Subject: Small robot arm for our assembly cells

Hello,

We build bench-top cells that place small parts and dispense adhesive. We need a compact four-axis SCARA arm that stands on the cell's table. You build small factory robots, so we'd like you to design and make it: 4,000 a year. It is a mid-range product, and cost matters. We understand that your moulds can have slides but no lifters.

The arm must reach 400 mm, work in to 160 mm from its own axis, and cover 240° around it. Vertical stroke is 150 mm. It carries 4 kg, gripper included, with up to 0.04 kg m² about the tool axis, and presses parts home with 100 N. We need 6 m/s across, 1.1 m/s up and down and 2,000°/s of tool rotation, and positions repeated within ±0.02 mm.

A shelf hangs 600 mm above the table. One person and a helper fit the arm, so please stay under 12.5 kg.

Our tables have M8 threads on a 120 mm square. Two 6 mm pins stand on its side lines, 120 mm apart and 14 mm behind the front threads. Our grippers clamp on a 16 mm round shaft over 30 mm, with a set screw 15 mm from its end, and need a 9 mm way through for their lines. They also need 15 signal wires, one network line, two 6 mm air tubes and one 4 mm tube, from the base to the outer arm.

Our cabinet holds the drives. It gives 220 V for motors of 700 W in total, and keeps its 24 V supply on when a stop cuts the drives. The load must not drop then, and the operator must be able to free it by hand. After a restart the arm must know its position without homing. The cells are dry and clean; IP20 is enough.

Regards

The designer's answer:

**What the cell asks of each axis**

At full stretch the shoulder turns about 1.2 kg m²: 4 × 0.40² for the load, 4.9 × 0.30² for an estimated forearm with its drives, and the rest for the upper arm and the load's own inertia. The elbow turns about 0.21 kg m². Pressing with 100 N tilts the shoulder with 100 × 0.40 = 40 N m and the elbow with 17.5 N m.

**Design decisions**

1. **Links of 225 and 175 mm.** They add up to 400. With the elbow at 141° the shaft comes in to 142 mm. The shoulder turns ±132°.

2. **Strain wave reducers at shoulder and elbow, in line with their motors.** Motors of about 6,000 rpm need some 50:1. Two equal belt stages from 20-tooth pulleys would need wheels of 143 teeth, 137 mm across, while the upper arm is 100 mm wide. Belts would also stretch, and ±0.02 mm at 400 mm is only 10 seconds of arc. Each reducer brings a crossed roller bearing for the tilt; its maker must still confirm the 40 and 17.5 N m above, and the input speed below. The flexspline is held and the circular spline drives, so the ratio is 51.
   - Shoulder: 400 W, 1.27 N m × 51 × 0.85 = 55 N m peak. That gives 46 rad/s² and full speed in 0.27 s, before the inertia of rotor and wave generator.
   - Elbow: 100 W, limited to 0.76 N m, 33 N m peak, about 157 rad/s² on the same terms.
   - Both reach 720°/s at 6,120 rpm; the motors allow 7,000.

3. **The elbow motor rides in the forearm, the shoulder motor hangs in the base.** Each is screwed to a turned 6061 flange, whose one bore centres the motor and whose pilot centres the reducer. Sixteen M3 screws join each circular spline to the arm. At the shoulder they stand on a 62 mm circle, so at 55 N m each screw's clamping has to hold 55 / 0.031 / 16 = 111 N.

4. **One shaft lifts and turns the tool.** A 16 mm ball screw spline, 340 mm long with an 11 mm bore, runs in two rotary nuts. A separate screw beside a splined shaft would add a carriage and guides at the arm's tip. The lead is 16 mm: at 1.1 m/s and this belt ratio, a 10 mm lead would ask 8,250 rpm of the motor.

5. **Lift: 100 W through one 9 mm belt, 32 to 40 teeth.** Rated force is 0.32 × 1.25 × 2π / 0.016 × 0.85, about 130 N; the peak is 390 N. At 1.3 m/s the motor turns 6,090 rpm. Turning the tool also screws the shaft, so this motor follows the roll axis, which adds up to about 540 rpm.

6. **Roll: 100 W through two belts, 20:70 and 20:64, 11.2:1.** One stage of that ratio needs a wheel 214 mm across in a forearm 122 mm wide. The 3.5:1 stage alone gives only about 3 N m. Both stages give 9.5 N m, which brings 0.04 kg m² to 2,000°/s in 0.15 s, before the rotor's own inertia. The last belt then pulls 9.5 / 0.0306 = 311 N, hence its 18 mm width.

7. **A brake on the lift motor.** Load and shaft ask 4.3 × 9.81 × 0.016 / 2π / 1.25 = 0.09 N m of it; it holds 0.5 N m. A button on the forearm feeds it from the 24 V supply.

8. **Cables go over the arm, not through it.** Thirteen leads and tubes pack to a bundle 22 mm across with its wrap. Motor shafts of 14 and 8 mm fill the reducers' centres; hollow joints would need larger reducers with the motors beside them. A 31 mm conduit rises behind the shoulder and enters a swivel on the elbow axis. Its price is height: 514 + 15.5 = 529.5 mm.

9. **Absolute encoders with a back-up cell in the base.** There are no home switches. The encoder board takes either of two battery plugs, so a new cell can be plugged in before the old one is unplugged.

**Making it at 4,000 a year**

- Base, upper arm and forearm tray: A356, gravity die cast, machined and painted. The base has a slide for its room and opens to the rear; the upper arm is a closed box with walls of about 5.5 mm round a sand core.
- Cover, nut cover and battery cover: PC-ABS, moulded. The cover's four screw bosses would lock its core under the leaning walls. Without lifters, they are moulded apart and bonded in.
- Motor flanges: turned 6061. Nut plate and idler carrier: milled 6061.
- Idler wheel and pinion: one sintered steel piece, so no key carries torque between them.
- Lift motor pulley and both nut pulleys: 6061 pulley bar, turned and drilled. The lift pulley's stamped flanges are staked on.
- Motor plates: laser-cut S235. Brackets, stay, anchors and panels: laser-cut DC01, 1.5 mm, bent where needed.
- Brake hub, spacers and washers: free-cutting steel. Stop collars: stainless 303.
- Bought: four servos, two reducers, screw spline, brake, three belts, two 6001 bearings, conduit fittings, sockets and plugs.

**Assembly and service**

1. Screw the shoulder motor to its flange, lower it into the base and build the reducer on it. Bolt on the upper arm from above.
2. Build the elbow drive and screw it into the tray.
3. Fit the spline nut and the idler carrier. Drop on both roll belts with the carrier forward, then the pinion's upper flange. Tension the second belt, fit the roll motor and tension the first.
4. Gauge the brake hub's free end to 21.7 mm from the motor plate and lock it. Lay on the lift belt, then fit the brake.
5. Lower shaft, screw nut and nut plate as one. Two ring dowels locate the plate. Tension the lift belt.
6. Bolt the forearm on from below. Fit the port panel with the harness already tied to its anchor, then cover, nut cover and collars.
7. Feed the tested harness through the conduit, one plug at a time. Tie it to the second anchor, in the base. Service loops let the rear panel stand 80 mm off while it is plugged in.

With the cover off, a straight key reaches the roll belt's tensioner through the nut plate and a window in the idler wheel.

**Check against the brief**

The model that follows still lacks the two changes asked for under the weak spots, at the roll axis and at the hard stops; both hold up its release.

| Target | Verdict |
|---|---|
| Reach 400 mm, stroke 150 mm | reach met: 225 + 175 mm; stroke missed over a closed table: at the bottom the shaft's end stands 3.3 mm below the table's top, so the full stroke needs an opening there or a raised base, about which the buyer must be asked |
| In to 160 mm, 240° around | met: 142 mm, 264° at full reach; a corner behind the base is barred, see below |
| 4 kg, 0.04 kg m², 100 N | met by the drives: 130 N rated lift, 9.5 N m peak roll; the reducers' tilt is open, see 2 |
| 6 m/s across | met: 12.57 × (0.400 + 0.175) = 7.2 m/s stretched |
| 1.1 m/s, 2,000°/s | met: 1.3 m/s, 2,600°/s |
| ±0.02 mm | to be tested |
| Under the 600 mm shelf | 529.5 mm stretched; to be tested with the shoulder at its limit, where the conduit's foot and the swivel's axis stand 175 mm apart, not 325, and it rises higher |
| Under 12.5 kg | met: 11 kg without the cabinet's cables |
| Table, gripper shaft, user lines | met: holes on a 120 mm square, pins 14 mm behind the front ones; 16 mm shaft free over 30 mm, screw seat at 15 mm, 11 mm bore; 15-pole socket, RJ45, two 6 mm tubes and one 4 mm |
| 220 V, 700 W | met: 400 + 3 × 100 W |
| No drop | lift met at rest by its brake, 0.5 against 0.09 N m, but how far a moving load runs on must be worked out; roll missed: drag alone, still to be tested, is no sure hold |
| Release by hand | met while the 24 V is on; the freed load can sink, so the manual must say to hold it first |
| No homing | met while the cell lasts: 2.4 Ah / 0.1 mA = 24,000 h without power |
| IP20 | to be tested; the shaft's openings leave 8.5 and 10.5 mm, under the 12.5 mm probe |
| No lifters | met: bosses moulded apart, side holes formed by slides |
| Cost | not costed; parts and assembly must be priced at 4,000 a year before release |

**Weak spots we accept, save the two that must change**

- The roll axis has no brake. With the screw nut held, the 4.3 kg of load and shaft try to turn the shaft with 0.11 N m. Drag should hold about 0.3 N m, an estimate still to be tested. It fades with wear and belt tension, so the roll motor must get a spring-applied brake too, which the forearm's button frees as well. Holding asks only 0.11 / 11.2 = 0.01 N m of it, but it must also stop a spinning tool, since each turn screws the load 16 mm up or down; its torque, room, weight and 24 V current have to be worked out.
- With shoulder and elbow turned the same way to their limits, the shaft would stand 42 mm from the conduit's axis. The forearm's half width of 42.5 mm and the conduit's 15.5 mm don't fit into that, so the controller must bar this corner. It lies behind the base, outside the 240° asked for.
- The harness twists most at opposite limits. The conduit's arch has then turned 107° about its foot, so the twist is 2 × 107 - 132 + 141 = 223° over 0.7 m, or 319° a metre; its leads are rated for 360.
- The hard stops catch only slow overruns. At full speed the stretched arm holds about 95 J, so the controller's limits must act first. A faulty drive can run past them, so both joints need buffered stops that hold at full speed and load. Their size has to be worked out and tested, and they may take some of the 12° that the shoulder has to spare on each side.
- At the bottom of the stroke the shaft stands 197 mm out of its nut. The elbow's peak acceleration, 4 × 0.175 × 157 = 110 N, bends it by at least 0.5 mm, so it needs time to settle, which is still to be measured with 4 kg on.

design.py (build123d, millimetres) builds the pieces and their assembly, and ends with product, the parts list, where each made piece names the folder of its shop programs. Its other words: bodies: what moves as one, the first standing still; joins: how the copies of a body hold; joints: a tree, each at 0 in the pose drawn; holds_by: the pair that keeps a setting, or hand, or load; couples: gears, screws, belts and cables; cables: drawn only; order: each copy with the way it comes from, and how far; show: about six seconds of the product at work; stands: false if it is held, hung or bolted down; mounted: what a wall, door or bench holds; set: formed after fitting; in_place: wound, tied or threaded where it sits; yearly: how many are made in a year; spec: the ratings, loads, sizes and flows of such a product; drives: what moves each axis; tools: tool points with their payload; unit: two parts of one bought reducer or screw; tolerances: datums, sizes and fits that matter, by piece. Part 1 of 4:

FILE: design.py
"""Four-axis SCARA arm: 400 reach, 150 stroke, 4 kg. J1 stands on the origin and the arm points along -x."""
import functools
import math
from types import SimpleNamespace as Sizes

from build123d import *


# ---- Axes
UPPER_ARM, FOREARM = 225, 175
SHOULDER_RANGE, ELBOW_RANGE, ROLL_RANGE, STROKE = 132, 141, 360, 150
LOWERED = 24  # the shaft stands this far below the top of its stroke

# ---- Base, about J1; heights from the table
FOOT_FRONT, BASE_REAR, FOOT_HALF, FOOT_T, FOOT_CORNER, FOOT_CHAMFER = -54.4, 130, 70, 10, 20, 9
FOOT_RELIEF, FOOT_RELIEF_HALF, FOOT_BLEND = 2, 43, 2.4
BOLT_X, BOLT_Y, BOLT_D, BOLT_SEAT = (-30, 90, 105), 60, 9, 8  # M8 on a 120 square, and 15 further back
BOLT_POCKETS, BOLT_POCKET_Y, BOLT_POCKET_R = ((-38, -22), (82, 113)), 52, 4.5  # from x to x; open to the edge
DOWEL_X, DOWEL_D, DOWEL_SLOT = -16, 6, 2  # a 6 H7 hole and a slot that points at it locate the foot, on the lines of the bolts
BASE_R, DECK, BOSS_TOP, BASE_CORNER, DECK_EDGE = 50.1, 164, 167.5, 2.5, 2
BAND_Z, BAND_STEP, BAND_BLEND = (127, 121, 108), 10, 20  # the band's lower edge: in front, half way back, at the rear
WAIST_LOW, WAIST_HIGH = (47.3, 48.5, 49.5), (45, 47, 49.3)  # reach in front, half width at J1 and at the rear
MARK_W, MARK_H = 4, 3.5  # zero notches across the seams of J1 and J2
CONDUIT_X, CONDUIT_D, CONDUIT_BORE, CONDUIT_THREAD, CONDUIT_PITCH = 100, 31, 25, 32, 1.5
DECK_HOLES, DECK_HOLE_DEPTH = [(x, y) for x in (90, 110) for y in (-41, 41)], 6
STOP_SCREWS, STOP_SEAT = [(53, -36.5), (53, 36.5)], 162

# ---- Upper arm, about J1
ARM_R1, ARM_R2, ARM_FLANK_R = 50, 45.5, 1200
ARM_BOTTOM, ARM_SKIRT, ARM_BOSS_TOP, ARM_EDGE, ARM_ROUND, ARM_DRAFT = 171, 168.5, 208.2, 3, 2, 1.2
ARM_PARTING = ARM_BOTTOM + ARM_EDGE
ARM_RIDGE, ARM_CROWN_R = [(-280, 201.5), (-170, 205.5), (-100, 209), (-30, 212.5), (15, 213), (60, 211)], 300
ARM_BEVEL_Z, ARM_BEVEL = 194, 15  # the tail leans in above this height, by this angle
LUG_X, LUG_D, LUG_BOTTOM = -60, 13, 165.5  # it meets the stop screws 2 degrees past the range
ELBOW_BLEND, ELBOW_BLEND_SWEEP = 2.5, 66  # where the elbow's boss rises from the crown; it runs out this far round to each side
ARM_WALL = 5.5

# ---- Forearm, about J2. Each outline runs from the nose along one side to the tail: x, half width, height
KEEL_Z, SEAM_Z, COVER_TOP = 210.2, 274, 407.5
KEEL = [(x, y, KEEL_Z) for x, y in ((-209, 0), (-205.5, 14), (-194, 27), (-174, 33), (-135, 28), (-90, 29), (-45, 33), (0, 38), (21, 34), (36, 24), (41, 13))]
CHINE = [(-214, 0, 228), (-209.5, 14, 227), (-196.5, 28, 225.5), (-174, 36.5, 223), (-135, 39.5, 218), (-90, 42.5, 214.5), (-45, 45, 213), (0, 47, 212.5), (25, 40.5, 212.5), (40.5, 29, 212.5), (46, 17, 212.5)]
TRAY_CREASE = [(-219, 0, 259), (-213.8, 15.5, 258), (-199, 29.5, 256), (-174.5, 41, 251), (-135, 50, 243.5), (-90, 54, 237), (-45, 55.5, 233), (0, 52.5, 231), (26, 44, 231), (41.5, 31.5, 231.5), (47.3, 19, 232)]
SEAM = [(x, y, SEAM_Z) for x, y in ((-220.4, 0), (-215, 16), (-200, 30.5), (-175, 42.5), (-135, 53), (-90, 59), (-45, 61), (0, 57.5), (27, 47.5), (43, 34), (49, 21))]
COVER_CREASE = [(-219.2, 0, 316), (-213.9, 15.3, 318), (-199.2, 29.3, 323), (-174.5, 41, 331), (-135, 51, 341), (-90, 57, 351), (-45, 58.5, 357), (0, 54.5, 361), (25, 44, 362), (39.5, 31, 362), (45, 19, 362)]
EAVE = [(-218, 0, 336), (-212.7, 13.7, 338.5), (-198, 26.5, 346), (-174, 34, 358), (-135, 41, 376), (-90, 44.5, 392.5), (-45, 45.5, 403), (-8, 41, 406), (11, 32.5, 407), (24, 23, 407), (28.5, 14, 407)]
ROOF = [(-230, 329.5), (-196, 347), (-138, 375), (-73, 397), (-13, 405.5), (55, 406.5)]
SPINE = [(-165, 4, 368.5), (-138, 9, 381), (-110, 15, 392)]  # x, half width and height of the ridge behind the turret
TURRET_TOP, TURRET_CREASE, TURRET_R, TURRET_BORE = 393.5, 380, 23.4, 37  # a straight band stands on the turret's flare
TURRET = [(23.3, 23.3, 23.3, TURRET_CREASE + 2, TURRET_CREASE + 2), (27, 26, 26, 365, 372), (32.8, 30, 29.6, 348, 364), (44.5, 37, 36, 330, 356)]  # the flare: reach ahead, behind and aside; height ahead and behind
DECK_FRONT, DECK_HALF, DECK_CORNER, DECK_LEAN = -117, 40, 32, 15  # the raised deck round the port panel
PANEL_KNEE, PANEL_TILT = -24, 6
TURRET_BLEND, DECK_BLEND, COVER_EDGE = 3, 1.5, 1.2
COVER_WALL, TRAY_WALL, POST_R, COVER_PAD_T = 2.5, 3.5, 4.6, 5
COVER_BOSS, COVER_BOSS_H, BOSS_SEAT, BOSS_PILOT_H, BOSS_DRAFT, BOND = 10, 16, 10.5, 1.2, 0.55, 0.05
BOSS_BACK, BOSS_WEB, BOSS_FOOT = 1.4, 3.5, 0.3  # the thickness of its back and its web, and how far its foot stays off the tray
DOVETAIL = Sizes(half=8, root=1.4, proud=1.2, inner=20, outer=46, start=2)  # the ribs that guide a boss: their flanks' angles, and their ends above the rim
FRONT_WALL, REAR_WALL = Sizes(reach=7.4, turn=14.3, lean=1.65), Sizes(reach=10.5, turn=-4.8, lean=1.85)  # the cover's inside at those ribs, from the screw
MOUNT_PAD = [(-126, 36.5), (-96, 38)]  # from end to end, under each pair of accessory holes
BUFFER_X, BUFFER_D, BUFFER_H, BUFFER_SEAT, BUFFER_BUSH = -85, 18, 15.7, 207.2, 6.5  # it hangs from a low boss of the keel
NUT_COVER_R, NUT_COVER_FLAT, NUT_COVER_STEP, NUT_COVER_H, NUT_COVER_NECK, NUT_COVER_BORE, NUT_COVER_WALL = 32.6, -23.5, 11.5, 23.5, 20.3, 33, 2
NUT_COVER_PCD, NUT_COVER_ANGLES, NUT_COVER_LUG, NUT_COVER_BLEND = 55, (39, 107, -107, -39), 3, 2
UNDER_HOLES = [(54 - FOREARM, 37), (54 - FOREARM, -37), (74 - FOREARM, 38.4), (74 - FOREARM, -38.4)]
NOSE_HOLES, UNDER_HOLE_DEPTH = [(-FOREARM - 28.5, y) for y in (-10, 10)], 8
COVER_POSTS = [(-152, 39, 245), (-152, -39, 245), (-20, 47, 230.5), (-20, -47, 230.5)]  # x, y and the top of the scallop under it
COVER_WALLS = [FRONT_WALL, FRONT_WALL, REAR_WALL, REAR_WALL]
TAIL_SCREW_Y, TAIL_SCREW_Z, TAIL_SEAT, TAIL_FACE = 9, (266, 283), 48.3, 45.5  # one pair in the tray, one in the cover

# ---- Screw spline, 16 x 16
SHAFT_D, SHAFT_BORE, SHAFT_LENGTH, SHAFT_LEAD, SHAFT_RAISED = 16, 11, 340, 16, 146.7  # the last: its lower end at the top of the stroke
SHAFT_LEAD_IN = 0.9  # a little deeper than the ball tracks
COLLAR_D, COLLAR_LOW, COLLAR_HIGH, TOOL_END, COLLAR_PCD = 30, 10, 7.5, 30, 23
COLLAR_FLAT, COLLAR_SLIT, COLLAR_SCREW_X, COLLAR_SEAT, COLLAR_NOTCH = 14, 1.2, 11, 4, 6
NUT_BODY_D, NUT_FLANGE_D, NUT_FLANGE_T, NUT_SEAT_D, NUT_PCD, NUT_PULLEY_PCD, NUT_PILOT = 42, 54, 5, 60, 48, 27, 20
SPLINE_NUT = Sizes(flange=223, below=12, above=0, face=238.1, way=1, end=193.7)
SCREW_NUT = Sizes(flange=284, below=8, above=5, face=273.2, way=-1, end=309.2)

# ---- Servos and strain wave reducers
SERVO_400 = Sizes(side=60, flange=7.5, case=68, encoder=23, spigot=50, spigot_h=3, pcd=70, m=5, holes=4, shaft=14, reach=30, drum=30, key=(5, 16))
SERVO_100 = Sizes(side=40, flange=5, case=57, encoder=20.5, spigot=30, spigot_h=2.5, pcd=46, m=4, holes=2, shaft=8, reach=25, drum=18, key=(2, 10))
SHOULDER = Sizes(servo=SERVO_400, z=168, d=90, ring=20.5, length=29, race=37, cup=25.2, spline=70, outer_pcd=84, inner_pcd=62, seal=54, flange=92, pocket=94, cavity=48, screw_seat=207)
ELBOW = Sizes(servo=SERVO_100, z=210.5, d=80, ring=19, length=26.5, race=32.5, cup=21.5, spline=60, outer_pcd=74, inner_pcd=54, seal=45, flange=80, pocket=83, cavity=42, screw_seat=174.5)
REDUCTION = 51  # 50:1 gearing with the flexspline held and the circular spline as output
FLANGE_T, FLANGE_PILOT, FLANGE_PILOT_H, FLANGE_SEAL = 10, 54, 1.5, 57
FIT, CLOSE_FIT = 0.04, 0.01  # they come off a spigot; the close one where it centres a wave generator or the brake
SEAL_GROOVE_D, SEAL_GROOVE_W, SEAL_GROOVE_H = 58.8, 2, 1.15
SPLINE_CORD, SPLINE_GROOVE_W, SPLINE_GROOVE_H = 1, 1.5, 0.75  # the O-rings on the circular splines; each groove opens upward
SHOULDER_FLANGE_PCD, SHOULDER_FLANGE_ANGLES, FLANGE_COUNTERBORE = 80, [a + b for a in (0, 90, 180, 270) for b in (-15, 15)], 4.5
ELBOW_FLANGE_PCD, ELBOW_OPENING, ELBOW_DECK_T, ELBOW_RING = 69, 57, 5, 209
WASHER_D, WASHER_T, WASHER_PCD = 28, 3, 21
SHOULDER_OPENING, SHOULDER_SEAT_T = 66, 8
POWER_NOSE, ENCODER_NOSE, PLUG_NOSE = (8, 9), (9.6, 6), 4  # neither plug enters the other's socket

# ---- Belt drives
BELT_PITCH, PITCH_LINE, BELT_BACK = 3, 0.38, 0.85  # 3GT: the cords lie PITCH_LINE above the rim, and the back BELT_BACK above them
TOOTH_H, TOOTH_R, TOOTH_FLANK, TOOTH_PLAY, LAND_R = 1.14, 0.85, 10, 0.01, 0.25  # its round tooth, the room at each side of it, and the lands' edges
LIFT_BELT = Sizes(small=32, large=40, teeth=110, width=9, z=263, angle=-13)
MOTOR_BELT = Sizes(small=20, large=70, teeth=86, width=6, z=234, angle=31)
SPLINE_BELT = Sizes(small=20, large=64, teeth=86, width=18, z=242, angle=0)
BELT_FLOAT = 0.5  # a pulley's teeth reach this far beyond each edge of its belt
LARGE_FLANGE, PULLEY_FLANGE_T, STAKE_H, STAKE_W = (26, 35), 1, 0.5, 0.4  # bore and outside
SMALL_FLANGE_D, SMALL_FLANGE_T, SMALL_FLANGE_SPIGOT = 23, 1.5, 3
CLAMP_HUB_D, CLAMP_HUB_H, CLAMP_SCREW_X, CLAMP_SEAT = 20, 8, 6.5, 3
PLATE_CORNER, PLATE_T, SLOT_TRAVEL, BELT_SLACK, MOTOR_FLAT = 5, 5, 4, 4, 3.5  # the lift motor slides BELT_SLACK forward to take its belt
ROLL_POST_Z, CARRIER_POST_Z, CARRIER_POST_R, CARRIER_PCD, CARRIER_EAR_R = 242.5, 223, 6, 50, 7.5
CARRIER_Z, CARRIER_H, CARRIER_R, CARRIER_TAIL, CARRIER_SHOULDER_R, CARRIER_SHOULDER_H = 216.5, 21.5, 16.5, 13, 18.5, 4.8
ECCENTRIC = Sizes(d=16, t=4, throw=1.5, gap=0.6, m=6, shank=12.5, thread=9.5, key=4, socket=2.8)  # half a turn moves the carrier by twice the throw; gap: over its foot
BEARING_BORE, BEARING_D, BEARING_W, BEARING_RACE, BEARING_PRESS = 12, 28, 8, 16, 0.01  # 6001; BEARING_RACE bears on its inner ring only
BEARING_MATCH = 0.02  # plus or minus, on the carrier's web and on the spacer, so that the idler's bearings are not clamped against each other
IDLER_D, IDLER_HEAD, IDLER_WEB, IDLER_HOLLOW, IDLER_WINDOW = 10, 1.5, 2, 35, 9.6  # a key reaches the carrier's screws and its eccentric through the windows
SCREW_PULLEY_H, PULLEY_LEAD_IN, SPLINE_PULLEY_H, SPLINE_PULLEY_WEB, SPLINE_PULLEY_NECK, PULLEY_RECESS = 11.5, 1, 22.5, 5, (48, 3.4), 44
NUT_PLATE_POSTS, NUT_PLATE_REAR, NUT_PLATE_R = [(-213, 0), (-137, 38), (-137, -38)], -118, 3.5
REAM_STOCK, REAM_RUNOUT = 0.2, 0.6  # a reamer takes this from the drilled hole, and stops this short of its floor
RING_DOWEL, RING_DOWEL_L, RING_DOWEL_PRESS, SLIP = 6, 8, 0.02, 0.02  # round the two rear screws; SLIP also frees the hubs on the motor shafts
LIFT_POSTS = [(-99, -46), (-38, -42), (-35, -10)]
ROLL_POSTS = [(-91, 43), (-35, 36), (-34, 12)]
LIFT_PLATE = [(-41, -27), (38, -25), (43, 23), (6, 32), (-16, 32), (-41, 14)]
ROLL_PLATE = [(-36.5, 20), (-33, 3), (-20, -22), (38.5, -23.5), (37.5, 10), (26, 20)]
JACK_Y, JACK_Z, KEY_HOLE = -17, 278, 8  # the last lets a key through the nut plate to the eccentric
BRAKE_PCD, BRAKE_D, BRAKE_H, BRAKE_PILOT, BRAKE_EAR, DISC_D, DISC_T = 52, 42, 15.5, 1.2, 2.3, 37, 3
BRAKE_SPACER, SPACER_D, SPACER_SEAT = 19, 10, 0.8  # the spacers stand in bored seats, and the brake's pilot nests between them
HUB_SQUARE, HUB_ROUND, HUB_END, HUB_SCREW_Z, HUB_PCD, HUB_COUNTERBORE = 18, 23, 21.7, 5.7, 16.4, 3.4

# ---- Sheet pieces and ports
SHEET, BEND_R = 1.5, 1.5
PANEL_FRONT, PANEL_HALF, PANEL_TAIL, LEG_HALF, LEG_KNEE, LEG_END = -111, 36, 25, 16, 294, 258
DECK_SCREWS, STAY_SCREW = [(-105, -14), (-105, 14), (-14, -30), (-14, 30)], -104
STAY_WAIST = (330, 360)  # the stay narrows between these heights
STAY_X, STAY_FOOT, STAY_TAB, STAY_HALF, STAY_SCREWS = -114.5, -133, -98, (14, 8), [(-126, -8), (-126, 8)]
TOP_PORTS = Sizes(air_6=[(-88, -20), (-88, 20)], air_4=(-88, 0), network=(-63.5, 0), dsub=(-48, -25.5), lamp=(-36, 2.5), button=(-36, 25))
REAR_PORTS = Sizes(air_6=[(-34, 93.5), (-12, 93.5)], air_4=(-25, 110.5), network=(-30, 137), dsub=(-8.5, 135.5))
NETWORK_CUT, NETWORK_EARS = (19.4, 17.4), 26.8  # RJ45 coupler
DSUB_CUT, DSUB_EARS, DSUB_SHELL = (28.8, 11.4), 33.3, (27.5, 10.7, 4.3)  # DA-15 to IEC 60807-3, mounted from the front: cut-out, screws and rear shell
REAR_HALF, REAR_LOW, REAR_HIGH = 46.5, 4.5, 162
REAR_SCREWS = [(y, z) for y in (-42.4, 42.4) for z in (9.6, 157.8)]
GLANDS, GLAND_HOLE, GLAND_SCREWS = [(12, 60), (12, 28)], 20.3, [(29.4, 76.6), (-29.4, 11.4)]
GLAND_PLATE = [(-34, 7), (-23, 7), (-19, 8), (16, 8), (34, 19), (34, 81), (23, 81), (19, 80), (-17, 80), (-34, 70)]
GLAND_WINDOW, BATTERY_WINDOW = (1, 44, 54, 59, 8), (21.5, 118, 23, 58, 3)  # y, z, width, height, corner
BOARD_POSTS, EARTH_STUD, STANDOFF_H = [(-19.5, 30), (-19.5, 64)], (-19.5, 47), 12
BATTERY_COVER, BATTERY_COVER_T, BATTERY_SCREWS = (22.5, 118, 44.5, 68, 3), 2.5, [(39.5, 146.5), (4.8, 88.5)]
CELL_D, CELL_L, JAW_L, JAW_H, JAW_BARB, JAW_FLOOR = 14.3, 50.3, 16, 14.4, 0.6, 2
CELL_STOP, CELL_PAD = (8, 6.5), (8, 44, 3)  # the pad, squeezed to JAW_FLOOR, presses any ER14505 (14.0 to 14.5) into the barbs
BOARD_T, BOARD_CORNER, ENCODER_BOARD, ENCODER_BOARD_AT = 1.6, 2, (36, 62), (-22, 47)
BRAKE_BOARD, BRAKE_BOARD_HOLES, BRAKE_BOARD_DOWN = (44, 30), [(-17, 0), (17, 0)], 66
ENCODER_HEADERS, HEADER_H = Sizes(signal=(0, 25.5), servos=[(9, 6), (-9, 6), (9, -4), (-9, -4)], battery=[(-9, -26), (9, -26)]), 6
BRAKE_HEADERS = Sizes(feed=(-5, 9.5), brake=(8, 9.5), button=(-6, -9.5), lamp=(6, -9.5))
SWIVEL_RANGE = 160  # as far as the conduit turns it
SWIVEL_D, SWIVEL_TOP, FITTING_KNEE, FITTING_ANGLE, FITTING_REACH, FITTING_H = 48, 423.5, 437, 45, 42, 36
CONDUIT_RISE, CONDUIT_CROWN = 338, (-73, 514)
POWER_CABLE, SIGNAL_CABLE, PLUG_GRIP = 10, 8, 0.04
POWER_PLUG, BAY_NOSE, USER_PLUG, USER_NOSE, DSUB_DEPTH = (10, 10, 10), (7.5, 7.5), (19, 6, 5), (18, 5), 9  # every plug passes the conduit and its fittings
CODES, CODE_RIB = "ABCD", 1.5  # of J1, J2, J4 and J3: each socket has its rib on another side, and takes only its own motor's plug
BRAKE_PLUG, BRAKE_NOSE = (6, 13, 10), (3.5, 10.5)  # 24 V: too long for a motor's socket, and its own too narrow for a motor's plug
SOCKET_FRONT, SOCKET_REAR, SOCKET_BARB, BAY_PLAY, BAY_PITCH = 8, 14, 0.4, 0.2, 12.5
PLUG_BRACKET = Sizes(foot=13, half=10, drop=16, reach=55.5, top=17, side=30, step=36, corner=5)  # about the power gland's axis
BAYS = [(-2.5 + BAY_PITCH * u, -3 + BAY_PITCH * v) for u, v in ((0, 0), (1, 0), (1, 1), (0, 1))] + [(23, 3)]  # J1, J2, J4, J3 and the brake
BAY_SIZES = [(w + BAY_PLAY, h + BAY_PLAY) for w, h, _ in [POWER_PLUG] * len(CODES) + [BRAKE_PLUG]]
EARTH_X, EARTH_Y, EARTH_Z, EARTH_RIB = 104, (0, 20, -20), 11, 10  # the ends of three ribs on the base's floor: for the supply's earth, the forearm's and the gland plate's
TRAY_EARTH, LUG_T = (18, -42), 0.8  # a post in the tray
BATTERY_PLUGS, BATTERY_PLUG = [(107, 19, 115), (107, 29, 115)], (5, 6, 14)  # within reach of the battery's window
ANCHOR_R, ANCHOR_LEG, ANCHOR_L, ANCHOR_HALF, ANCHOR_NECK, ANCHOR_NOTCH = 21, 21.5, 48, 12, 8, 4  # its leg clears the locknut's corners
ANCHOR_SEAT, ANCHOR_SEAT_D, FITTING_THREAD = 159.6, 52, 12  # a spot face under the deck
WRAP_BORE, WRAP_T, WRAP_L, TIE_DEPTHS, TIE_W, TIE_T = 20, 1, 18, (34, 43), 3.6, 1.2  # the leads pack to WRAP_BORE

# ---- Casting stock and draft
STOCK, ARM_STOCK, DRAFT = 1, 1.5, 1.5

# ---- Depths of blind threads
THREAD = Sizes(rear_panel=10, earth=9, nut_cover=8, post=12.5, roll_post=8.3, carrier=9.3, eccentric=8.4, motor=8.1, idler=9, tensioner=14, nut=8.5)

# ---- Standard sizes
PITCH = {3: 0.5, 4: 0.7, 5: 0.8, 6: 1, 8: 1.25}
CLEARANCE = {3: 3.4, 4: 4.5, 5: 5.5, 6: 6.6}
CAP_HEAD = {3: (5.5, 2.5), 4: (7, 3), 5: (8.5, 4), 6: (10, 5), 8: (13, 6)}  # ISO 4762: head, key
PAN_HEAD = {3: (5.6, 2.4), 4: (8, 3.1)}  # ISO 7045: head, height
PLAIN_WASHER, SPRING_WASHER, TOOTHED_WASHER = (9, 0.8), (7, 1.2), (8, 0.5)  # M4: ISO 7089, DIN 7980, DIN 6798
COUNTERSUNK_HEAD = 8.96  # M4: ISO 10642
COUNTERBORE, SPOT_FACE = {3: 6, 4: 7.5, 8: 14}, 10
CLINCH_HOLE, STANDOFF_HOLE, LEAD_IN = 5.4, 4.2, 0.4
INSERT_D, INSERT_L = 5, 8  # M4, over its knurl
UP, DOWN = (Align.CENTER, Align.CENTER, Align.MIN), (Align.CENTER, Align.CENTER, Align.MAX)
FLIP = Rot(180, 0, 0)


# ---------------------------------------------------------------- Places
def polar(r, angle, centre=(0, 0)):
    return centre[0] + r * math.cos(math.radians(angle)), centre[1] + r * math.sin(math.radians(angle))


def circle_of(pcd, count, start=0, centre=(0, 0)):
    return [polar(pcd / 2, start + 360 * k / count, centre) for k in range(count)]


def above(points, z):
    return [Pos(p[0], p[1], z) for p in points]


def below(points, z):
    return [Pos(p[0], p[1], z) * FLIP for p in points]


def about(points, centre):
    return [(x - centre[0], y - centre[1]) for x, y in points]


def slope(angle):
    return math.tan(math.radians(angle))


def pitch_r(teeth):
    return teeth * BELT_PITCH / (2 * math.pi)


def span(belt):
    """The centre distance at which a belt is taut."""
    step = pitch_r(belt.large) - pitch_r(belt.small)
    centres = strand = BELT_PITCH * (belt.teeth - (belt.large + belt.small) / 2) / 2
    for _ in range(8):
        lean = math.asin(step / centres)
        centres = (strand - lean * step) / math.cos(lean)
    return centres


NOSE, ELBOW_AXIS = (-FOREARM, 0), (-UPPER_ARM, 0)
IDLER = polar(span(SPLINE_BELT), SPLINE_BELT.angle, NOSE)
ROLL_MOTOR = polar(span(MOTOR_BELT), MOTOR_BELT.angle, IDLER)
LIFT_MOTOR = polar(span(LIFT_BELT), LIFT_BELT.angle, NOSE)
IDLER_WINDOWS = circle_of(CARRIER_PCD, 4)
CARRIER_HOLES, CARRIER_POSTS = ([polar(CARRIER_PCD / 2, a, centre) for a in (180, 90, -90)] for centre in ((0, 0), IDLER))  # the eccentric's, then the two screws'
SHOULDER_FLANGE_HOLES = [polar(SHOULDER_FLANGE_PCD / 2, a) for a in SHOULDER_FLANGE_ANGLES]
ELBOW_FLANGE_HOLES = circle_of(ELBOW_FLANGE_PCD, 4, 45)
NUT_HOLES, NUT_PULLEY_HOLES = circle_of(NUT_PCD, 6, 0), circle_of(NUT_PULLEY_PCD, 4, 45)
NUT_COVER_HOLES = [polar(NUT_COVER_PCD / 2, a) for a in NUT_COVER_ANGLES]
WASHER_HOLES, COLLAR_HOLES = circle_of(WASHER_PCD, 3, 60), circle_of(COLLAR_PCD, 2, 90)
LIFT_MOTOR_HOLES, ROLL_MOTOR_HOLES = circle_of(SERVO_100.pcd, 2, 135), circle_of(SERVO_100.pcd, 2, 45)
BRAKE_HOLES, HUB_HOLES = circle_of(BRAKE_PCD, 3, LIFT_BELT.angle), circle_of(HUB_PCD, 2, 135)
SHOULDER_SEAT, ELBOW_SEAT = SHOULDER.z - FLANGE_T, ELBOW.z + FLANGE_T
SHOULDER_FACE, ELBOW_FACE = SHOULDER.z + SHOULDER.length, ELBOW.z - ELBOW.length  # where the arm bears on the circular splines
SHOULDER_STEP, ELBOW_STEP = SHOULDER_FACE - 4, ELBOW_FACE + 3.5  # floors of the arm's pockets


def servo_holes(servo):
    return circle_of(servo.pcd, servo.holes, 45)


def facing_rear(x, y, z):
    """A place on an upright face that looks along +x: its own x runs along y, its own y up."""
    return Plane((x, y, z), x_dir=(0, 1, 0), z_dir=(1, 0, 0)).location


# ---------------------------------------------------------------- Features
def turned(*profile, mode=Mode.ADD):
    """Revolves a profile of (radius, z) about z."""
    with BuildSketch(Plane.XZ) as section:
        Polygon(*profile, align=None)
    revolve(section.sketch, Axis.Z, mode=mode)


def drilled(places, d, depth):
    with Locations(*places):
        Cylinder(d / 2, depth, align=DOWN, mode=Mode.SUBTRACT)


def pilot_depth(m, depth):
    """The tap drill runs this deep at its full diameter."""
    return round(depth + 1.6 * PITCH[m], 1)


def tapped(places, m, depth):
    """Blind threads, with the tap drill's run-out and point."""
    r, end = (m - PITCH[m]) / 2, pilot_depth(m, depth)
    section = Face(Wire.make_polygon([(x, 0, z) for x, z in ((0, 0), (m / 2, 0), (m / 2, -depth), (r, -depth), (r, -end), (0, -end - r * slope(20)))]))
    with Locations(*places):
        add(Solid.revolve(section, 360, Axis.Z), mode=Mode.SUBTRACT)


def seat(places, d, depth):
    """A bored seat with its lead-in."""
    drilled(places, d, depth)
    with Locations(*places):
        Cone(d / 2, d / 2 + LEAD_IN, LEAD_IN, align=DOWN, mode=Mode.SUBTRACT)


def ring_groove(place, d, width, depth):
    with BuildSketch(place) as groove:
        Circle((d + width) / 2)
        Circle((d - width) / 2, mode=Mode.SUBTRACT)
    extrude(groove.sketch, -depth, mode=Mode.SUBTRACT)


def post(x, y, r, z0, z1, draft=DRAFT):
    """A drafted boss from z0 to z1, of radius r at z1."""
    return Solid.make_cone(r + abs(z1 - z0) * slope(draft), r, abs(z1 - z0), Plane((x, y, z0), z_dir=(0, 0, z1 - z0)))


def rib(a, b, t, z0, z1, draft=DRAFT):
    """A drafted wall from a to b and from z0 to z1, t thick at z1."""
    way, rings = (Vector(b) - Vector(a)).normalized(), []
    for z, grow in ((z0, abs(z1 - z0) * slope(draft)), (z1, 0)):
        side, p, q = Vector(-way.Y, way.X) * (t / 2 + grow), Vector(*a, z) - way * grow, Vector(*b, z) + way * grow
        rings.append(Wire.make_polygon([p - side, q - side, q + side, p + side]))
    return Solid.make_loft(rings, ruled=True)


def rounded_polygon(points, r):
    with BuildSketch() as plan:
        Polygon(*points, align=None)
        fillet(plan.vertices(), r)
    return plan.sketch


def hexagon(flats, z0, z1, turn=0):
    with BuildSketch(Plane.XY.offset(z0)) as plan:
        RegularPolygon(flats / 2, 6, major_radius=False, rotation=turn)
    extrude(plan.sketch, z1 - z0)


def folded(line, half):
    """A bent strip. line: the (x, z) corners of one face; the metal lies to its right."""
    corners = [Vector(x, z) for x, z in line]
    ways = [(b - a).normalized() for a, b in zip(corners, corners[1:])]
    normals = [Vector(w.Y, -w.X) for w in ways]
    mitres = [normals[0], *((a + b) / (1 + a.dot(b)) for a, b in zip(normals, normals[1:])), normals[-1]]
    back = [p + n * SHEET for p, n in zip(corners, mitres)]
    with BuildSketch(Plane.XZ) as section:
        Polygon(*[(p.X, p.Y) for p in corners + back[::-1]], align=None)
        for k in range(1, len(corners) - 1):
            inner, outer = (back[k], corners[k]) if ways[k - 1].cross(ways[k]).Z < 0 else (corners[k], back[k])
            fillet(section.vertices().sort_by_distance(inner)[0], BEND_R)
            fillet(section.vertices().sort_by_distance(outer)[0], BEND_R + SHEET)
    extrude(section.sketch, half, both=True)


# ---------------------------------------------------------------- Outer bodies of the links
def ruled(rings):
    """A solid whose sides run straight from ring to ring, so that each ring is a crease."""
    sides = [Face.make_surface_from_curves(a, b) for low, high in zip(rings, rings[1:]) for a, b in zip(low, high)]
    return Solid(Shell([*sides, Face(Wire(rings[0])), Face(Wire(rings[-1]))])).fix()


def outline(half, wall=0.0, lift=0.0):
    """A forearm outline, closed by its flat tail, drawn in by wall and raised by lift."""
    both = lambda row: [Vector(x, -y, z) for x, y, z in row[:0:-1]] + [Vector(p) for p in row]
    guide, points = both(SEAM), both(half)
    steps = [sum((b - a).length for a, b in zip(guide[:k], guide[1:k + 1])) for k in range(len(guide))]
    spline = lambda row: Edge.make_spline(row, tangents=[(0, -1, 0), (0, -1, 0)], parameters=steps, scale=False)
    curve = spline(points).geom_adaptor()
    ways = [Vector(curve.DN(step, 1)) for step in steps]
    points = [p + Vector(w.Y, -w.X).normalized() * wall + Vector(0, 0, lift) for p, w in zip(points, ways)]
    return [spline(points), Edge.make_line(points[-1], points[0])]


def level(half, z):
    return [(x, y, z) for x, y, _ in half]


@functools.cache
def tray_body(wall=0.0, past=0.0):
    """The tray's outer body; with wall, the room in it, which runs past the seam."""
    rings = [outline(KEEL, 0.8 * wall, 1.1 * wall), outline(CHINE, 0.9 * wall, 0.9 * wall), outline(TRAY_CREASE, 1.1 * wall, 0.3 * wall), outline(SEAM, wall - 0.05 * past, past)]
    return ruled(rings)


def rounded_plan(x0, x1, half, corner, z):
    return Pos((x0 + x1) / 2, 0, z) * Wire.make_rect(x1 - x0, 2 * half).fillet_2d(corner, Wire.make_rect(x1 - x0, 2 * half).vertices())


def side_profile(points, half, bottom):
    """All that lies under a line in the side view."""
    top = [Vector(x, -half, z) for x, z in points]
    low = [top[-1], Vector(top[-1].X, -half, bottom), Vector(top[0].X, -half, bottom), top[0]]
    return top, [Edge.make_line(a, b) for a, b in zip(low, low[1:])]


def panel_z(x):
    """Height of the port panel's upper face."""
    return COVER_TOP - COVER_WALL - max(PANEL_KNEE - x, 0) * slope(PANEL_TILT)


def eased(cover):
    """Blends turret and deck into the roof, and rounds their rims and the eave."""
    root = [e for e in cover.edges() if math.dist(tuple(e @ 0.5)[:2], NOSE) < TURRET[-1][0] - 4 and EAVE[0][2] < (e @ 0.5).Z < TURRET_CREASE - TURRET_BLEND]
    cover = cover.fillet(TURRET_BLEND, root)
    eave = cover.edges().filter_by(lambda e: e.bounding_box().max.Z > TURRET_TOP).sort_by(SortBy.LENGTH)[-1]
    flats = cover.faces().filter_by(GeomType.PLANE).sort_by(Axis.Z)
    cover = cover.fillet(COVER_EDGE, [eave, *flats[1].edges(), *flats[2].edges().sort_by(Axis.X)[:-1]])
    root = [e for e in cover.edges() if -5 < (e @ 0.5).X - DECK_FRONT < DECK_CORNER / 2 and SPINE[1][2] < (e @ 0.5).Z < SPINE[2][2] - 1]
    return cover.fillet(DECK_BLEND, root)


@functools.cache
def cover_body(wall=0.0, past=0.0):
    """The cover's outer body; with wall, the room in it, which runs past the seam."""
    beyond = [tuple(e + 0.25 * (e - c) for c, e in zip(crease, eave)) for crease, eave in zip(COVER_CREASE, EAVE)]
    sides = ruled([outline(SEAM, wall - 0.03 * past, -past), outline(COVER_CREASE, wall), outline(beyond, 1.06 * wall), outline(level(beyond, 425), 1.06 * wall + 1)])
    top, rest = side_profile([(x, z - 1.1 * wall) for x, z in ROOF], 70, 250)
    roof = Solid.extrude(Face(Wire([Edge.make_spline(top), *rest])), (0, 140, 0))
    spine = Solid.make_loft([Wire.make_polygon([(x, -w - 24, z - 12 - 1.15 * wall), (x, w + 24, z - 12 - 1.15 * wall), (x, w, z - 1.15 * wall), (x, -w, z - 1.15 * wall)]) for x, w, z in SPINE])
    spread = 35 * slope(DECK_LEAN)
    deck = Solid.make_loft([rounded_plan(DECK_FRONT + wall - grow, 90, DECK_HALF - wall + 0.4 * grow, DECK_CORNER - wall + 0.4 * grow, z) for grow, z in ((0.65 * spread, 375), (-0.35 * spread, 410))], ruled=True)
    top, rest = side_profile([(x, panel_z(x) + COVER_WALL - wall) for x in (-140, PANEL_KNEE, 100)], 70, 250)
    deck &= Solid.extrude(Face(Wire([*(Edge.make_line(a, b) for a, b in zip(top, top[1:])), *rest])), (0, 140, 0))
    rings = []
    for ahead, behind, aside, z0, z1 in TURRET:
        a, b = Vector(-FOREARM - ahead + wall, 0, z0 - 0.3 * wall), Vector(-FOREARM + behind - wall, 0, z1 - 0.3 * wall)
        round_it = [(a + b) / 2 + (b - a) / 2 * math.cos(t) + Vector(0, (aside - wall) * math.sin(t), 0) for t in (i * math.pi / 8 for i in range(16))]
        rings.append(Wire([Edge.make_spline(round_it, periodic=True, parameters=list(range(17)))]))
    turret = Solid.make_loft(rings).fuse(post(*NOSE, TURRET_R - wall, TURRET_CREASE - 5, TURRET_TOP - wall, 1.2))
    body = (sides & roof.fuse(spine).fuse(turret).fuse(deck)).solid()
    return body if wall else eased(body)


def base_ring(reach, half, rear_half, heights, rear=BASE_REAR):
    """An outline of the base: round in front, square behind."""
    z0, z1, z2 = heights
    flanks = [Edge.make_spline([(0, s * half, z0), (rear / 2, s * (half + rear_half) / 2, z1), (rear, s * rear_half, z2)]) for s in (1, -1)]
    front = Edge.make_ellipse(half, reach - 0.01, Plane((0, 0, z0), x_dir=(0, 1, 0), z_dir=(0, 0, 1)), 0, 180)
    return [front, flanks[1], Edge.make_line((rear, -rear_half, z2), (rear, rear_half, z2)), flanks[0]]


@functools.cache
def base_body():
    band = (BASE_R, BASE_R, BASE_R)
    body = ruled([base_ring(*WAIST_LOW, [FOOT_T - 2] * 3), base_ring(*WAIST_HIGH, [z - BAND_STEP for z in BAND_Z]), base_ring(*band, BAND_Z), base_ring(*band, [DECK] * 3)])
    hollow = [e for e in body.edges() if (e @ 0.5).X < BASE_REAR - 1 and BAND_Z[2] - BAND_STEP < (e @ 0.5).Z < BAND_Z[0] - BAND_STEP + 1]
    return body.fillet(BAND_BLEND, hollow)  # the waist flows into the band


def arm_ring(inset, z):
    """The upper arm's outline: two round ends and two hollow flanks."""
    far1, far2 = ARM_FLANK_R + ARM_R1, ARM_FLANK_R + ARM_R2
    x = -(far1 ** 2 - far2 ** 2 + UPPER_ARM ** 2) / (2 * UPPER_ARM)
    centre, j1, j2 = Vector(x, math.sqrt(far1 ** 2 - x ** 2), z), Vector(0, 0, z), Vector(-UPPER_ARM, 0, z)
    a, b = j1 + (centre - j1).normalized() * (ARM_R1 - inset), j2 + (centre - j2).normalized() * (ARM_R2 - inset)
    waist, flip = centre - Vector(0, ARM_FLANK_R + inset), lambda p: Vector(p.X, -p.Y, z)
    arcs = [(flip(a), (ARM_R1 - inset, 0, z), a), (a, waist, b), (b, (-UPPER_ARM - ARM_R2 + inset, 0, z), flip(b)), (flip(b), flip(waist), flip(a))]
    return Wire([Edge.make_three_point_arc(*arc) for arc in arcs])


def arm_roof(drop=0.0):
    """All that lies under the upper arm's crowned top."""
    sag, rings = ARM_CROWN_R - math.sqrt(ARM_CROWN_R ** 2 - 60 ** 2), []
    for x, z in ARM_RIDGE:
        corners = [(x, 60, z - drop - sag), (x, 60, 150), (x, -60, 150), (x, -60, z - drop - sag)]
        rings.append(Wire([Edge.make_three_point_arc(corners[3], (x, 0, z - drop), corners[0]), *(Edge.make_line(a, b) for a, b in zip(corners, corners[1:]))]))
    return Solid.make_loft(rings)


def elbow_blend():
    """The fillet between the arm's crown and the elbow's boss."""
    roof, rings = arm_roof(), []
    for k in range(-6, 7):
        angle, r = ELBOW_BLEND_SWEEP * k / 6, ELBOW_BLEND * (0.3 if abs(k) == 6 else 1)
        crown = lambda u: max(point.Z for point, _ in roof.faces().sort_by(Axis.Z)[-1].find_intersection_points(Axis((*polar(ARM_R2 + u, angle, ELBOW_AXIS), 0), (0, 0, 1))))
        at = lambda u, v: (*polar(ARM_R2 + u, angle, ELBOW_AXIS), crown(u) + v)
        corners = [at(-0.1, r), at(-1, -1), at(r + 0.2, -0.2)]
        rings.append(Wire([Edge.make_three_point_arc(corners[2], at(0.3 * r + 0.1, 0.3 * r), corners[0]), Edge.make_line(*corners[:2]), Edge.make_line(*corners[1:])]))
    return Solid.make_loft(rings)


@functools.cache
def arm_body(stock=0.0):
    lean, bevel = slope(ARM_DRAFT), slope(ARM_BEVEL)
    sides = Solid.make_loft([arm_ring(45 * lean, ARM_PARTING + 45), arm_ring(0, ARM_PARTING), arm_ring(1.5 * (ARM_PARTING - ARM_SKIRT + stock) * lean, ARM_SKIRT - stock)], ruled=True)
    elbow_boss = Solid.make_cone(ARM_R2 + 0.8, ARM_R2, ARM_BOSS_TOP + stock - 190, Plane((-UPPER_ARM, 0, 190)))
    belly = Solid.make_loft([arm_ring(-0.3, ARM_PARTING - 0.2), arm_ring(0.3 * ARM_EDGE, ARM_BOTTOM + 0.3 * ARM_EDGE), arm_ring(ARM_EDGE, ARM_BOTTOM)], ruled=True)
    under = Solid.make_box(400, 140, 10, Plane((-300, -70, ARM_PARTING - 10.3))) - belly - Solid.make_cone(ARM_R1 + 0.4, ARM_R1 + 1.4, 12, Plane((0, 0, ARM_PARTING - 11)))
    tail = Solid.make_box(70, 120, 30, Plane((-10, -60, ARM_BEVEL_Z - 4))) - Solid.make_cone(ARM_R1 + 9.6 + 4 * bevel, ARM_R1 + 9.6 - 26 * bevel, 30, Plane((-10, 0, ARM_BEVEL_Z - 4)))
    lug = Solid.make_cone(LUG_D / 2 - 0.1, LUG_D / 2 + 0.2, ARM_PARTING - LUG_BOTTOM, Plane((LUG_X, 0, LUG_BOTTOM)))
    beam = ((sides & arm_roof()) - tail).solid()
    beam = beam.fillet(ARM_ROUND, beam.faces().sort_by(Axis.Z)[-1].edges())
    return (beam + (sides & elbow_boss) + elbow_blend() - under + lug).solid()


# ---------------------------------------------------------------- Base
def base_section(x, half, top, corner):
    """The room in the base across x. Its cut corners leave ribs for the panel's screws."""
    half, low = half - (BASE_REAR - x) * slope(0.8), 5.5 + (BASE_REAR - x) * slope(0.7)
    side = [(half - 12, low), (half, low + 13.5), (half, top - corner), (half - corner, top)]
    return Wire.make_polygon([(x, y, z) for y, z in side + [(-y, z) for y, z in side[::-1]]])


@functools.cache
def base_room():
    """What the rear slide forms: it widens all the way to the rear."""
    end, ceiling, roof = BASE_REAR + 5, SHOULDER_SEAT - SHOULDER_SEAT_T, ANCHOR_SEAT - STOCK
    stretch = lambda x0, half, top, corner: Solid.make_loft([base_section(x, half, top - (BASE_REAR - x) * slope(0.7), corner) for x in (x0, end)], ruled=True)
    plan = ruled([base_ring(reach, 43.6, 47, [z] * 3, end + 1) for reach, z in ((43, 0), (41, 115), (45.5, 129), (45.5, DECK))])
    ends = ((EARTH_X + STOCK, EARTH_RIB / 2), (-55, EARTH_RIB / 2 + (EARTH_X + 55) * slope(0.7)))
    earth_ribs = [Solid.make_loft([Wire.make_polygon([(x, y - r, 0), (x, y + r, 0), (x, y + r - 1, EARTH_Z + r - 0.5), (x, y - r + 1, EARTH_Z + r - 0.5)]) for x, r in ends]) for y in EARTH_Y]
    return (stretch(-50, 45, ceiling + 1.5, 1.5) & plan).fuse(stretch(51, 29, roof - 0.2, 2), stretch(63, 44.9, roof, 11.5)) - earth_ribs


@functools.cache
def shoulder_well():
    """What the top slide forms: the flange's seat with its stock, and the way for the motor."""
    half, depth = SHOULDER_OPENING / 2, SHOULDER_SEAT_T + 3
    opening = Solid.make_loft([rounded_plan(-h, h, h, 8, z) for h, z in ((half - 0.5, SHOULDER_SEAT - depth), (half + 0.2, SHOULDER_SEAT + 2))], ruled=True)
    return opening + post(0, 0, SHOULDER.flange / 2 - STOCK - 0.3, BOSS_TOP + 3, SHOULDER_SEAT + STOCK, 2)


def shoulder_boss():
    return post(0, 0, BASE_R - 0.7, DECK - 3, BOSS_TOP + STOCK, 3)


def bolt_pocket(x0, x1, side):
    # A seat for the bolts' heads, open to the foot's edge: it keeps the slide's draft
    near, far, spread = side * BOLT_POCKET_Y, side * (FOOT_HALF + 10), 28 * slope(2.5)
    plan = rounded_polygon([(x0, near), (x1, near), (x1 + spread, far), (x0 - spread, far)][::side], BOLT_POCKET_R)
    return Pos(0, side * BOLT_Y, BOLT_SEAT) * Rot(-side * 0.6, 0, 0) * Pos(0, -side * BOLT_Y) * Solid.extrude(plan.face(), (0, 0, FOOT_T))


def rear_corner(side):
    """What a round takes off an upright edge of the base's rear. It follows the waist and the band, and runs out above the foot."""
    rings = []
    for half, z, r in ((WAIST_LOW[2], FOOT_T + FOOT_BLEND + 1, 0.3), (WAIST_LOW[2], 2 * FOOT_T, BASE_CORNER), (WAIST_HIGH[2], BAND_Z[2] - BAND_STEP, BASE_CORNER), (BASE_R, BAND_Z[2], BASE_CORNER), (BASE_R, DECK + 1, BASE_CORNER)):
        at = lambda u, v: (BASE_REAR + u, side * (half + v), z)
        corners = [at(0.2, -r), at(1, 1), at(-r, 0.2)]
        arc = Edge.make_three_point_arc(corners[2], at(-0.25 * r, -0.25 * r), corners[0])
        rings.append([arc, Edge.make_line(*corners[:2]), Edge.make_line(*corners[1:])])
    return ruled(rings)


@functools.cache
def base_outside():
    with BuildPart() as base:
        with BuildSketch(Plane.XY.offset(-STOCK)) as foot:
            side = [(FOOT_FRONT - STOCK / 2, FOOT_HALF), (BASE_REAR - FOOT_CHAMFER, FOOT_HALF), (BASE_REAR, FOOT_HALF - FOOT_CHAMFER)]
            Polygon((FOOT_FRONT - 1.8, 0), *[(x, -y) for x, y in side], *side[::-1], align=None)
            fillet(foot.vertices().group_by(Axis.X)[1], FOOT_CORNER)
        extrude(amount=FOOT_T + 3)
        with BuildSketch(Plane.YZ):  # the foot's top sheds 1 degree to each side; a shallow relief runs under it
            edge = FOOT_HALF + 5
            Polygon((-edge, FOOT_T - 5 * slope(1)), (0, FOOT_T + FOOT_HALF * slope(1)), (edge, FOOT_T - 5 * slope(1)), (edge, 20), (-edge, 20), align=None)
            Polygon((-FOOT_RELIEF_HALF - 2, -2), (FOOT_RELIEF_HALF + 2, -2), (FOOT_RELIEF_HALF - FOOT_RELIEF, FOOT_RELIEF), (FOOT_RELIEF - FOOT_RELIEF_HALF, FOOT_RELIEF), align=None)
        extrude(amount=BASE_REAR + 5, both=True, mode=Mode.SUBTRACT)
        add(base_body())
        fillet(base.edges(Select.NEW).filter_by(lambda e: (e @ 0.5).X < BASE_REAR - 1 and (e @ 0.5).Z < FOOT_T + 2), FOOT_BLEND)
        with BuildSketch(Plane.YZ.offset(4)):  # the deck's long edges are rounded
            with Locations((0, DECK)):
                Rectangle(2 * BASE_R + 2, 4)
            with Locations((0, DECK - 5)):
                RectangleRounded(2 * BASE_R + 0.6, 10.2, 3, mode=Mode.SUBTRACT)
        extrude(amount=BASE_REAR, mode=Mode.SUBTRACT)
        add([rear_corner(side) for side in (-1, 1)], mode=Mode.SUBTRACT)
        add(shoulder_boss())
        add([bolt_pocket(x0, x1, side) for x0, x1 in BOLT_POCKETS for side in (-1, 1)], mode=Mode.SUBTRACT)
    return base.part


def make_base():
    with BuildPart() as base:
        add(base_outside())
        add([base_room(), shoulder_well()], mode=Mode.SUBTRACT)
        split(bisect_by=Plane.XY, keep=Keep.TOP)
        split(bisect_by=Plane.XY.offset(BOSS_TOP), keep=Keep.BOTTOM)
        split(bisect_by=Plane.YZ.offset(FOOT_FRONT), keep=Keep.TOP)
        with BuildSketch():
            with Locations(*[(x, y) for x in BOLT_X for y in (-BOLT_Y, BOLT_Y)]):
                Circle(BOLT_D / 2)
            with Locations((DOWEL_X, -BOLT_Y)):
                Circle(DOWEL_D / 2)
            with Locations((DOWEL_X, BOLT_Y)):
                SlotCenterToCenter(DOWEL_SLOT, DOWEL_D, rotation=90)
        extrude(amount=FOOT_T + 2, mode=Mode.SUBTRACT)
        with BuildSketch(Plane.XZ):  # the deck's rear edge is rounded
            with Locations((BASE_REAR, DECK)):
                Rectangle(2 * DECK_EDGE, 2 * DECK_EDGE)
            with Locations((BASE_REAR - DECK_EDGE, DECK - DECK_EDGE)):
                Circle(DECK_EDGE, mode=Mode.SUBTRACT)
        extrude(amount=BASE_R + 1, both=True, mode=Mode.SUBTRACT)
        seat([Pos(0, 0, BOSS_TOP)], SHOULDER.flange, BOSS_TOP - SHOULDER_SEAT)
        drilled(above(SHOULDER_FLANGE_HOLES, SHOULDER_SEAT), 4, SHOULDER_SEAT_T + 2)
        drilled(above(STOP_SCREWS, DECK), COUNTERBORE[8], DECK - STOP_SEAT)
        drilled(above(STOP_SCREWS, DECK), 8, 15)
        tapped(above(DECK_HOLES, DECK), 4, DECK_HOLE_DEPTH)
        drilled([Pos(CONDUIT_X, 0, DECK)], CONDUIT_THREAD, 7)
        drilled([Pos(CONDUIT_X, 0, ANCHOR_SEAT)], ANCHOR_SEAT_D, 2)
        tapped([facing_rear(BASE_REAR, y, z) for y, z in REAR_SCREWS], 4, THREAD.rear_panel)
        with BuildSketch(facing_rear(EARTH_X, 0, EARTH_Z)):  # bare, flat seats for the earth lugs
            SlotCenterToCenter(2 * max(EARTH_Y) + EARTH_RIB, SPOT_FACE)
        extrude(amount=STOCK, mode=Mode.SUBTRACT)
        tapped([facing_rear(EARTH_X, y, EARTH_Z) for y in EARTH_Y], 4, THREAD.earth)
        with Locations((0, -BASE_R, BOSS_TOP - MARK_H)):
            Box(MARK_W, 12, MARK_H, align=UP, mode=Mode.SUBTRACT)
    return base.part

# ---------------------------------------------------------------- Upper arm
@functools.cache
def arm_core():
    """The sand core: both reducer pockets with their stock and prints, and the hollow between them."""
    wall, s = ARM_WALL, ARM_STOCK
    hollow = Solid.extrude(Face(arm_ring(wall + 0.5, ARM_BOTTOM + wall)), (0, 0, 40)) & arm_roof(wall) & Solid.make_box(UPPER_ARM, 120, 60, Plane((-UPPER_ARM, -60, 160)))
    hollow = hollow - Solid.make_cylinder(SHOULDER.pocket / 2 + wall, 60, Plane((0, 0, 160))) - Solid.make_cylinder(ELBOW.pocket / 2 + wall, 60, Plane((-UPPER_ARM, 0, 160)))
    with BuildPart() as core:
        add(hollow)
        for r, z0, z1 in ((SHOULDER.pocket / 2 - s, ARM_SKIRT - 20, SHOULDER_STEP - s), (SHOULDER.spline / 2 - s, SHOULDER_STEP - 3, SHOULDER_FACE - s), (SHOULDER.cavity / 2, SHOULDER_STEP, SHOULDER_FACE + 9)):
            add(post(0, 0, r - 0.5, z0, z1, 1))
        for r, z0, z1 in ((ELBOW.pocket / 2 - s, ARM_BOSS_TOP + 20, ELBOW_STEP + s), (ELBOW.spline / 2 - s, ELBOW_STEP + 3, ELBOW_FACE + s), (ELBOW.cavity / 2, ELBOW_STEP, ELBOW_FACE - 7)):
            add(post(*ELBOW_AXIS, r - 0.5, z0, z1, 1))
        with BuildSketch(Plane.YZ.offset(-35)):  # windows that carry the core
            with Locations((0, 184)):
                RectangleRounded(40, 12, 4)
        extrude(amount=-25)
        with BuildSketch(Plane.YZ.offset(30 - UPPER_ARM)):
            with Locations((0, 194)):
                RectangleRounded(40, 8, 3)
        extrude(amount=25)
    return core.part


def make_upper_arm():
    with BuildPart() as arm:
        add(arm_body())
        add(arm_core(), mode=Mode.SUBTRACT)
        seat([Pos(0, 0, ARM_SKIRT) * FLIP], SHOULDER.pocket, SHOULDER_STEP - ARM_SKIRT)
        seat([Pos(0, 0, SHOULDER_STEP) * FLIP], SHOULDER.spline, SHOULDER_FACE - SHOULDER_STEP)
        seat([Pos(*ELBOW_AXIS, ARM_BOSS_TOP)], ELBOW.pocket, ARM_BOSS_TOP - ELBOW_STEP)
        seat([Pos(*ELBOW_AXIS, ELBOW_STEP)], ELBOW.spline, ELBOW_STEP - ELBOW_FACE)
        ring_groove(Pos(*ELBOW_AXIS, ELBOW_FACE), ELBOW.seal + SPLINE_CORD, SPLINE_GROOVE_W, SPLINE_GROOVE_H)
        holes = circle_of(SHOULDER.inner_pcd, 16)
        drilled(above(holes, SHOULDER.screw_seat + 10), COUNTERBORE[3], 10)
        drilled(above(holes, SHOULDER.screw_seat), CLEARANCE[3], 12)
        holes = circle_of(ELBOW.inner_pcd, 16, 0, ELBOW_AXIS)
        drilled(below(holes, ELBOW.screw_seat - 10), COUNTERBORE[3], 10)
        drilled(below(holes, ELBOW.screw_seat), CLEARANCE[3], 12)
        with Locations((0, -ARM_R1, ARM_SKIRT + MARK_H / 2), (-UPPER_ARM, -ARM_R2, ARM_BOSS_TOP - MARK_H / 2)):
            Box(MARK_W, 12, MARK_H, mode=Mode.SUBTRACT)
    return arm.part


# ---------------------------------------------------------------- Forearm
@functools.cache
def scallop(x, y, top, grow=0.0):
    """The notch and the well through which a cover screw goes in from below."""
    side, rings = math.copysign(1, y), []
    for z, r in ((KEEL_Z - 3, 7 + grow + (top - KEEL_Z) * slope(2)), (top + grow, 7 + grow)):
        arc = Edge.make_three_point_arc((x - r, y + side, z), (x, y + side - side * r, z), (x + r, y + side, z))
        ends = [(x + r, y + side, z), (x + r + 2, y + side * 25, z), (x - r - 2, y + side * 25, z), (x - r, y + side, z)]
        rings.append([arc, *(Edge.make_line(a, b) for a, b in zip(ends, ends[1:]))])
    return ruled(rings) + post(x, y, 4.4 + grow, top - 2, SEAM_Z - COVER_PAD_T + 3 * grow)


@functools.cache
def tray_ports():
    """The two openings through the tray's floor as cast: the spline nut's and the elbow's."""
    nose = post(*NOSE, NUT_BODY_D / 2 - STOCK - 0.4, SPLINE_NUT.flange + 2, KEEL_Z - 1, 2)
    elbow = post(0, 0, ELBOW.flange / 2 - STOCK - 0.3, ELBOW_RING - 2, ELBOW_SEAT - STOCK, 2) + post(0, 0, ELBOW_OPENING / 2, ELBOW_SEAT - 2, ELBOW_SEAT + ELBOW_DECK_T + 2, 3)
    return nose, elbow


@functools.cache
def tray_room():
    """What the core forms: the room round the bosses, posts and ribs."""
    floor, top, deck = KEEL_Z, SEAM_Z + 4, ELBOW_SEAT + ELBOW_DECK_T + STOCK
    to_wall = lambda point, t, z: rib(point[:2], (point[0], math.copysign(65, point[1])), t, floor, z, 1)
    # Bosses for the spline nut, the elbow's flange and the buffer
    inside = [post(*NOSE, 29.3, floor, SPLINE_NUT.flange + STOCK, 3), post(0, 0, 44.5, floor, deck, 3), post(BUFFER_X, 0, 7, floor, KEEL_Z + 6.8, 5)]
    # Bosses for the threads in the keel
    inside += [post(x - FOREARM, y, POST_R - 1, floor, SPLINE_NUT.flange - 1, 3) for x, y in NUT_COVER_HOLES]
    inside += [post(x, y, POST_R, floor, KEEL_Z + 12.5, 3) for x, y in UNDER_HOLES + NOSE_HOLES]
    # Posts for the plates, the idler and the earth, and the wells of the cover's screws
    inside += [post(x, y, POST_R - 0.3, floor, top) for x, y in [NUT_PLATE_POSTS[0], *LIFT_POSTS, TRAY_EARTH]]
    inside += [post(x, y, POST_R + 0.3, floor, top) for x, y in NUT_PLATE_POSTS[1:]]
    inside += [post(x, y, r, floor, z + STOCK, 2) for posts, r, z in ((ROLL_POSTS, POST_R, ROLL_POST_Z), (CARRIER_POSTS, CARRIER_POST_R, CARRIER_POST_Z)) for x, y in posts]
    inside += [scallop(*well, 2.8) for well in COVER_POSTS]
    # Ribs that tie them to the wall
    inside += [to_wall(point, 2.5, SEAM_Z - 6) for point in LIFT_POSTS[:2]] + [to_wall(point, 13, top) for point in COVER_POSTS] + [to_wall(TRAY_EARTH, 8.4, top)]
    inside += [rib(NUT_PLATE_POSTS[0], SEAM[0][:2], 8.8, floor, top), rib(LIFT_POSTS[0], (LIFT_POSTS[0][0], -65), 9.4, floor, 258)]
    # Webs that fill what would be thin blades of the die
    inside += [rib((x, y), (x + 15, math.copysign(38, y)), 8, floor, SEAM_Z - 8, 1) for x, y, _ in COVER_POSTS[:2]]
    inside += [rib(SEAM[0][:2], (-150, 0), 90, floor, SPLINE_NUT.flange - 0.5, 3), rib((-33, 0), (50, 0), 120, floor, deck - 0.5, 3), rib(LIFT_POSTS[1], COVER_POSTS[3][:2], 6, floor, 232, 2)]
    inside += [rib(NOSE, CARRIER_POSTS[0], 10, floor, CARRIER_POST_Z - 1, 3)]
    # Stock for the cable bracket's flat
    inside += [rib((TAIL_FACE + 2, -LEG_HALF - 8), (TAIL_FACE + 2, LEG_HALF + 8), 4 + 2 * STOCK, floor, top, 0.7)]
    room = tray_body(TRAY_WALL, 3)
    for boss in inside:
        room -= boss
    return room


@functools.cache
def tray_outside():
    with BuildPart() as tray:
        add(tray_body(0, 2 * STOCK))
        add(post(0, 0, ARM_R2 - 0.6, KEEL_Z + 3, ELBOW_RING - STOCK, 3))
        add([rib(*[(x, side * y) for x, y in MOUNT_PAD], 9, KEEL_Z + 8, KEEL_Z - 0.01, 3) for side in (-1, 1)])
        add([scallop(*p) for p in COVER_POSTS], mode=Mode.SUBTRACT)
        add(post(BUFFER_X, 0, BUFFER_D / 2, KEEL_Z + 1, BUFFER_SEAT, 3))
    return tray.part
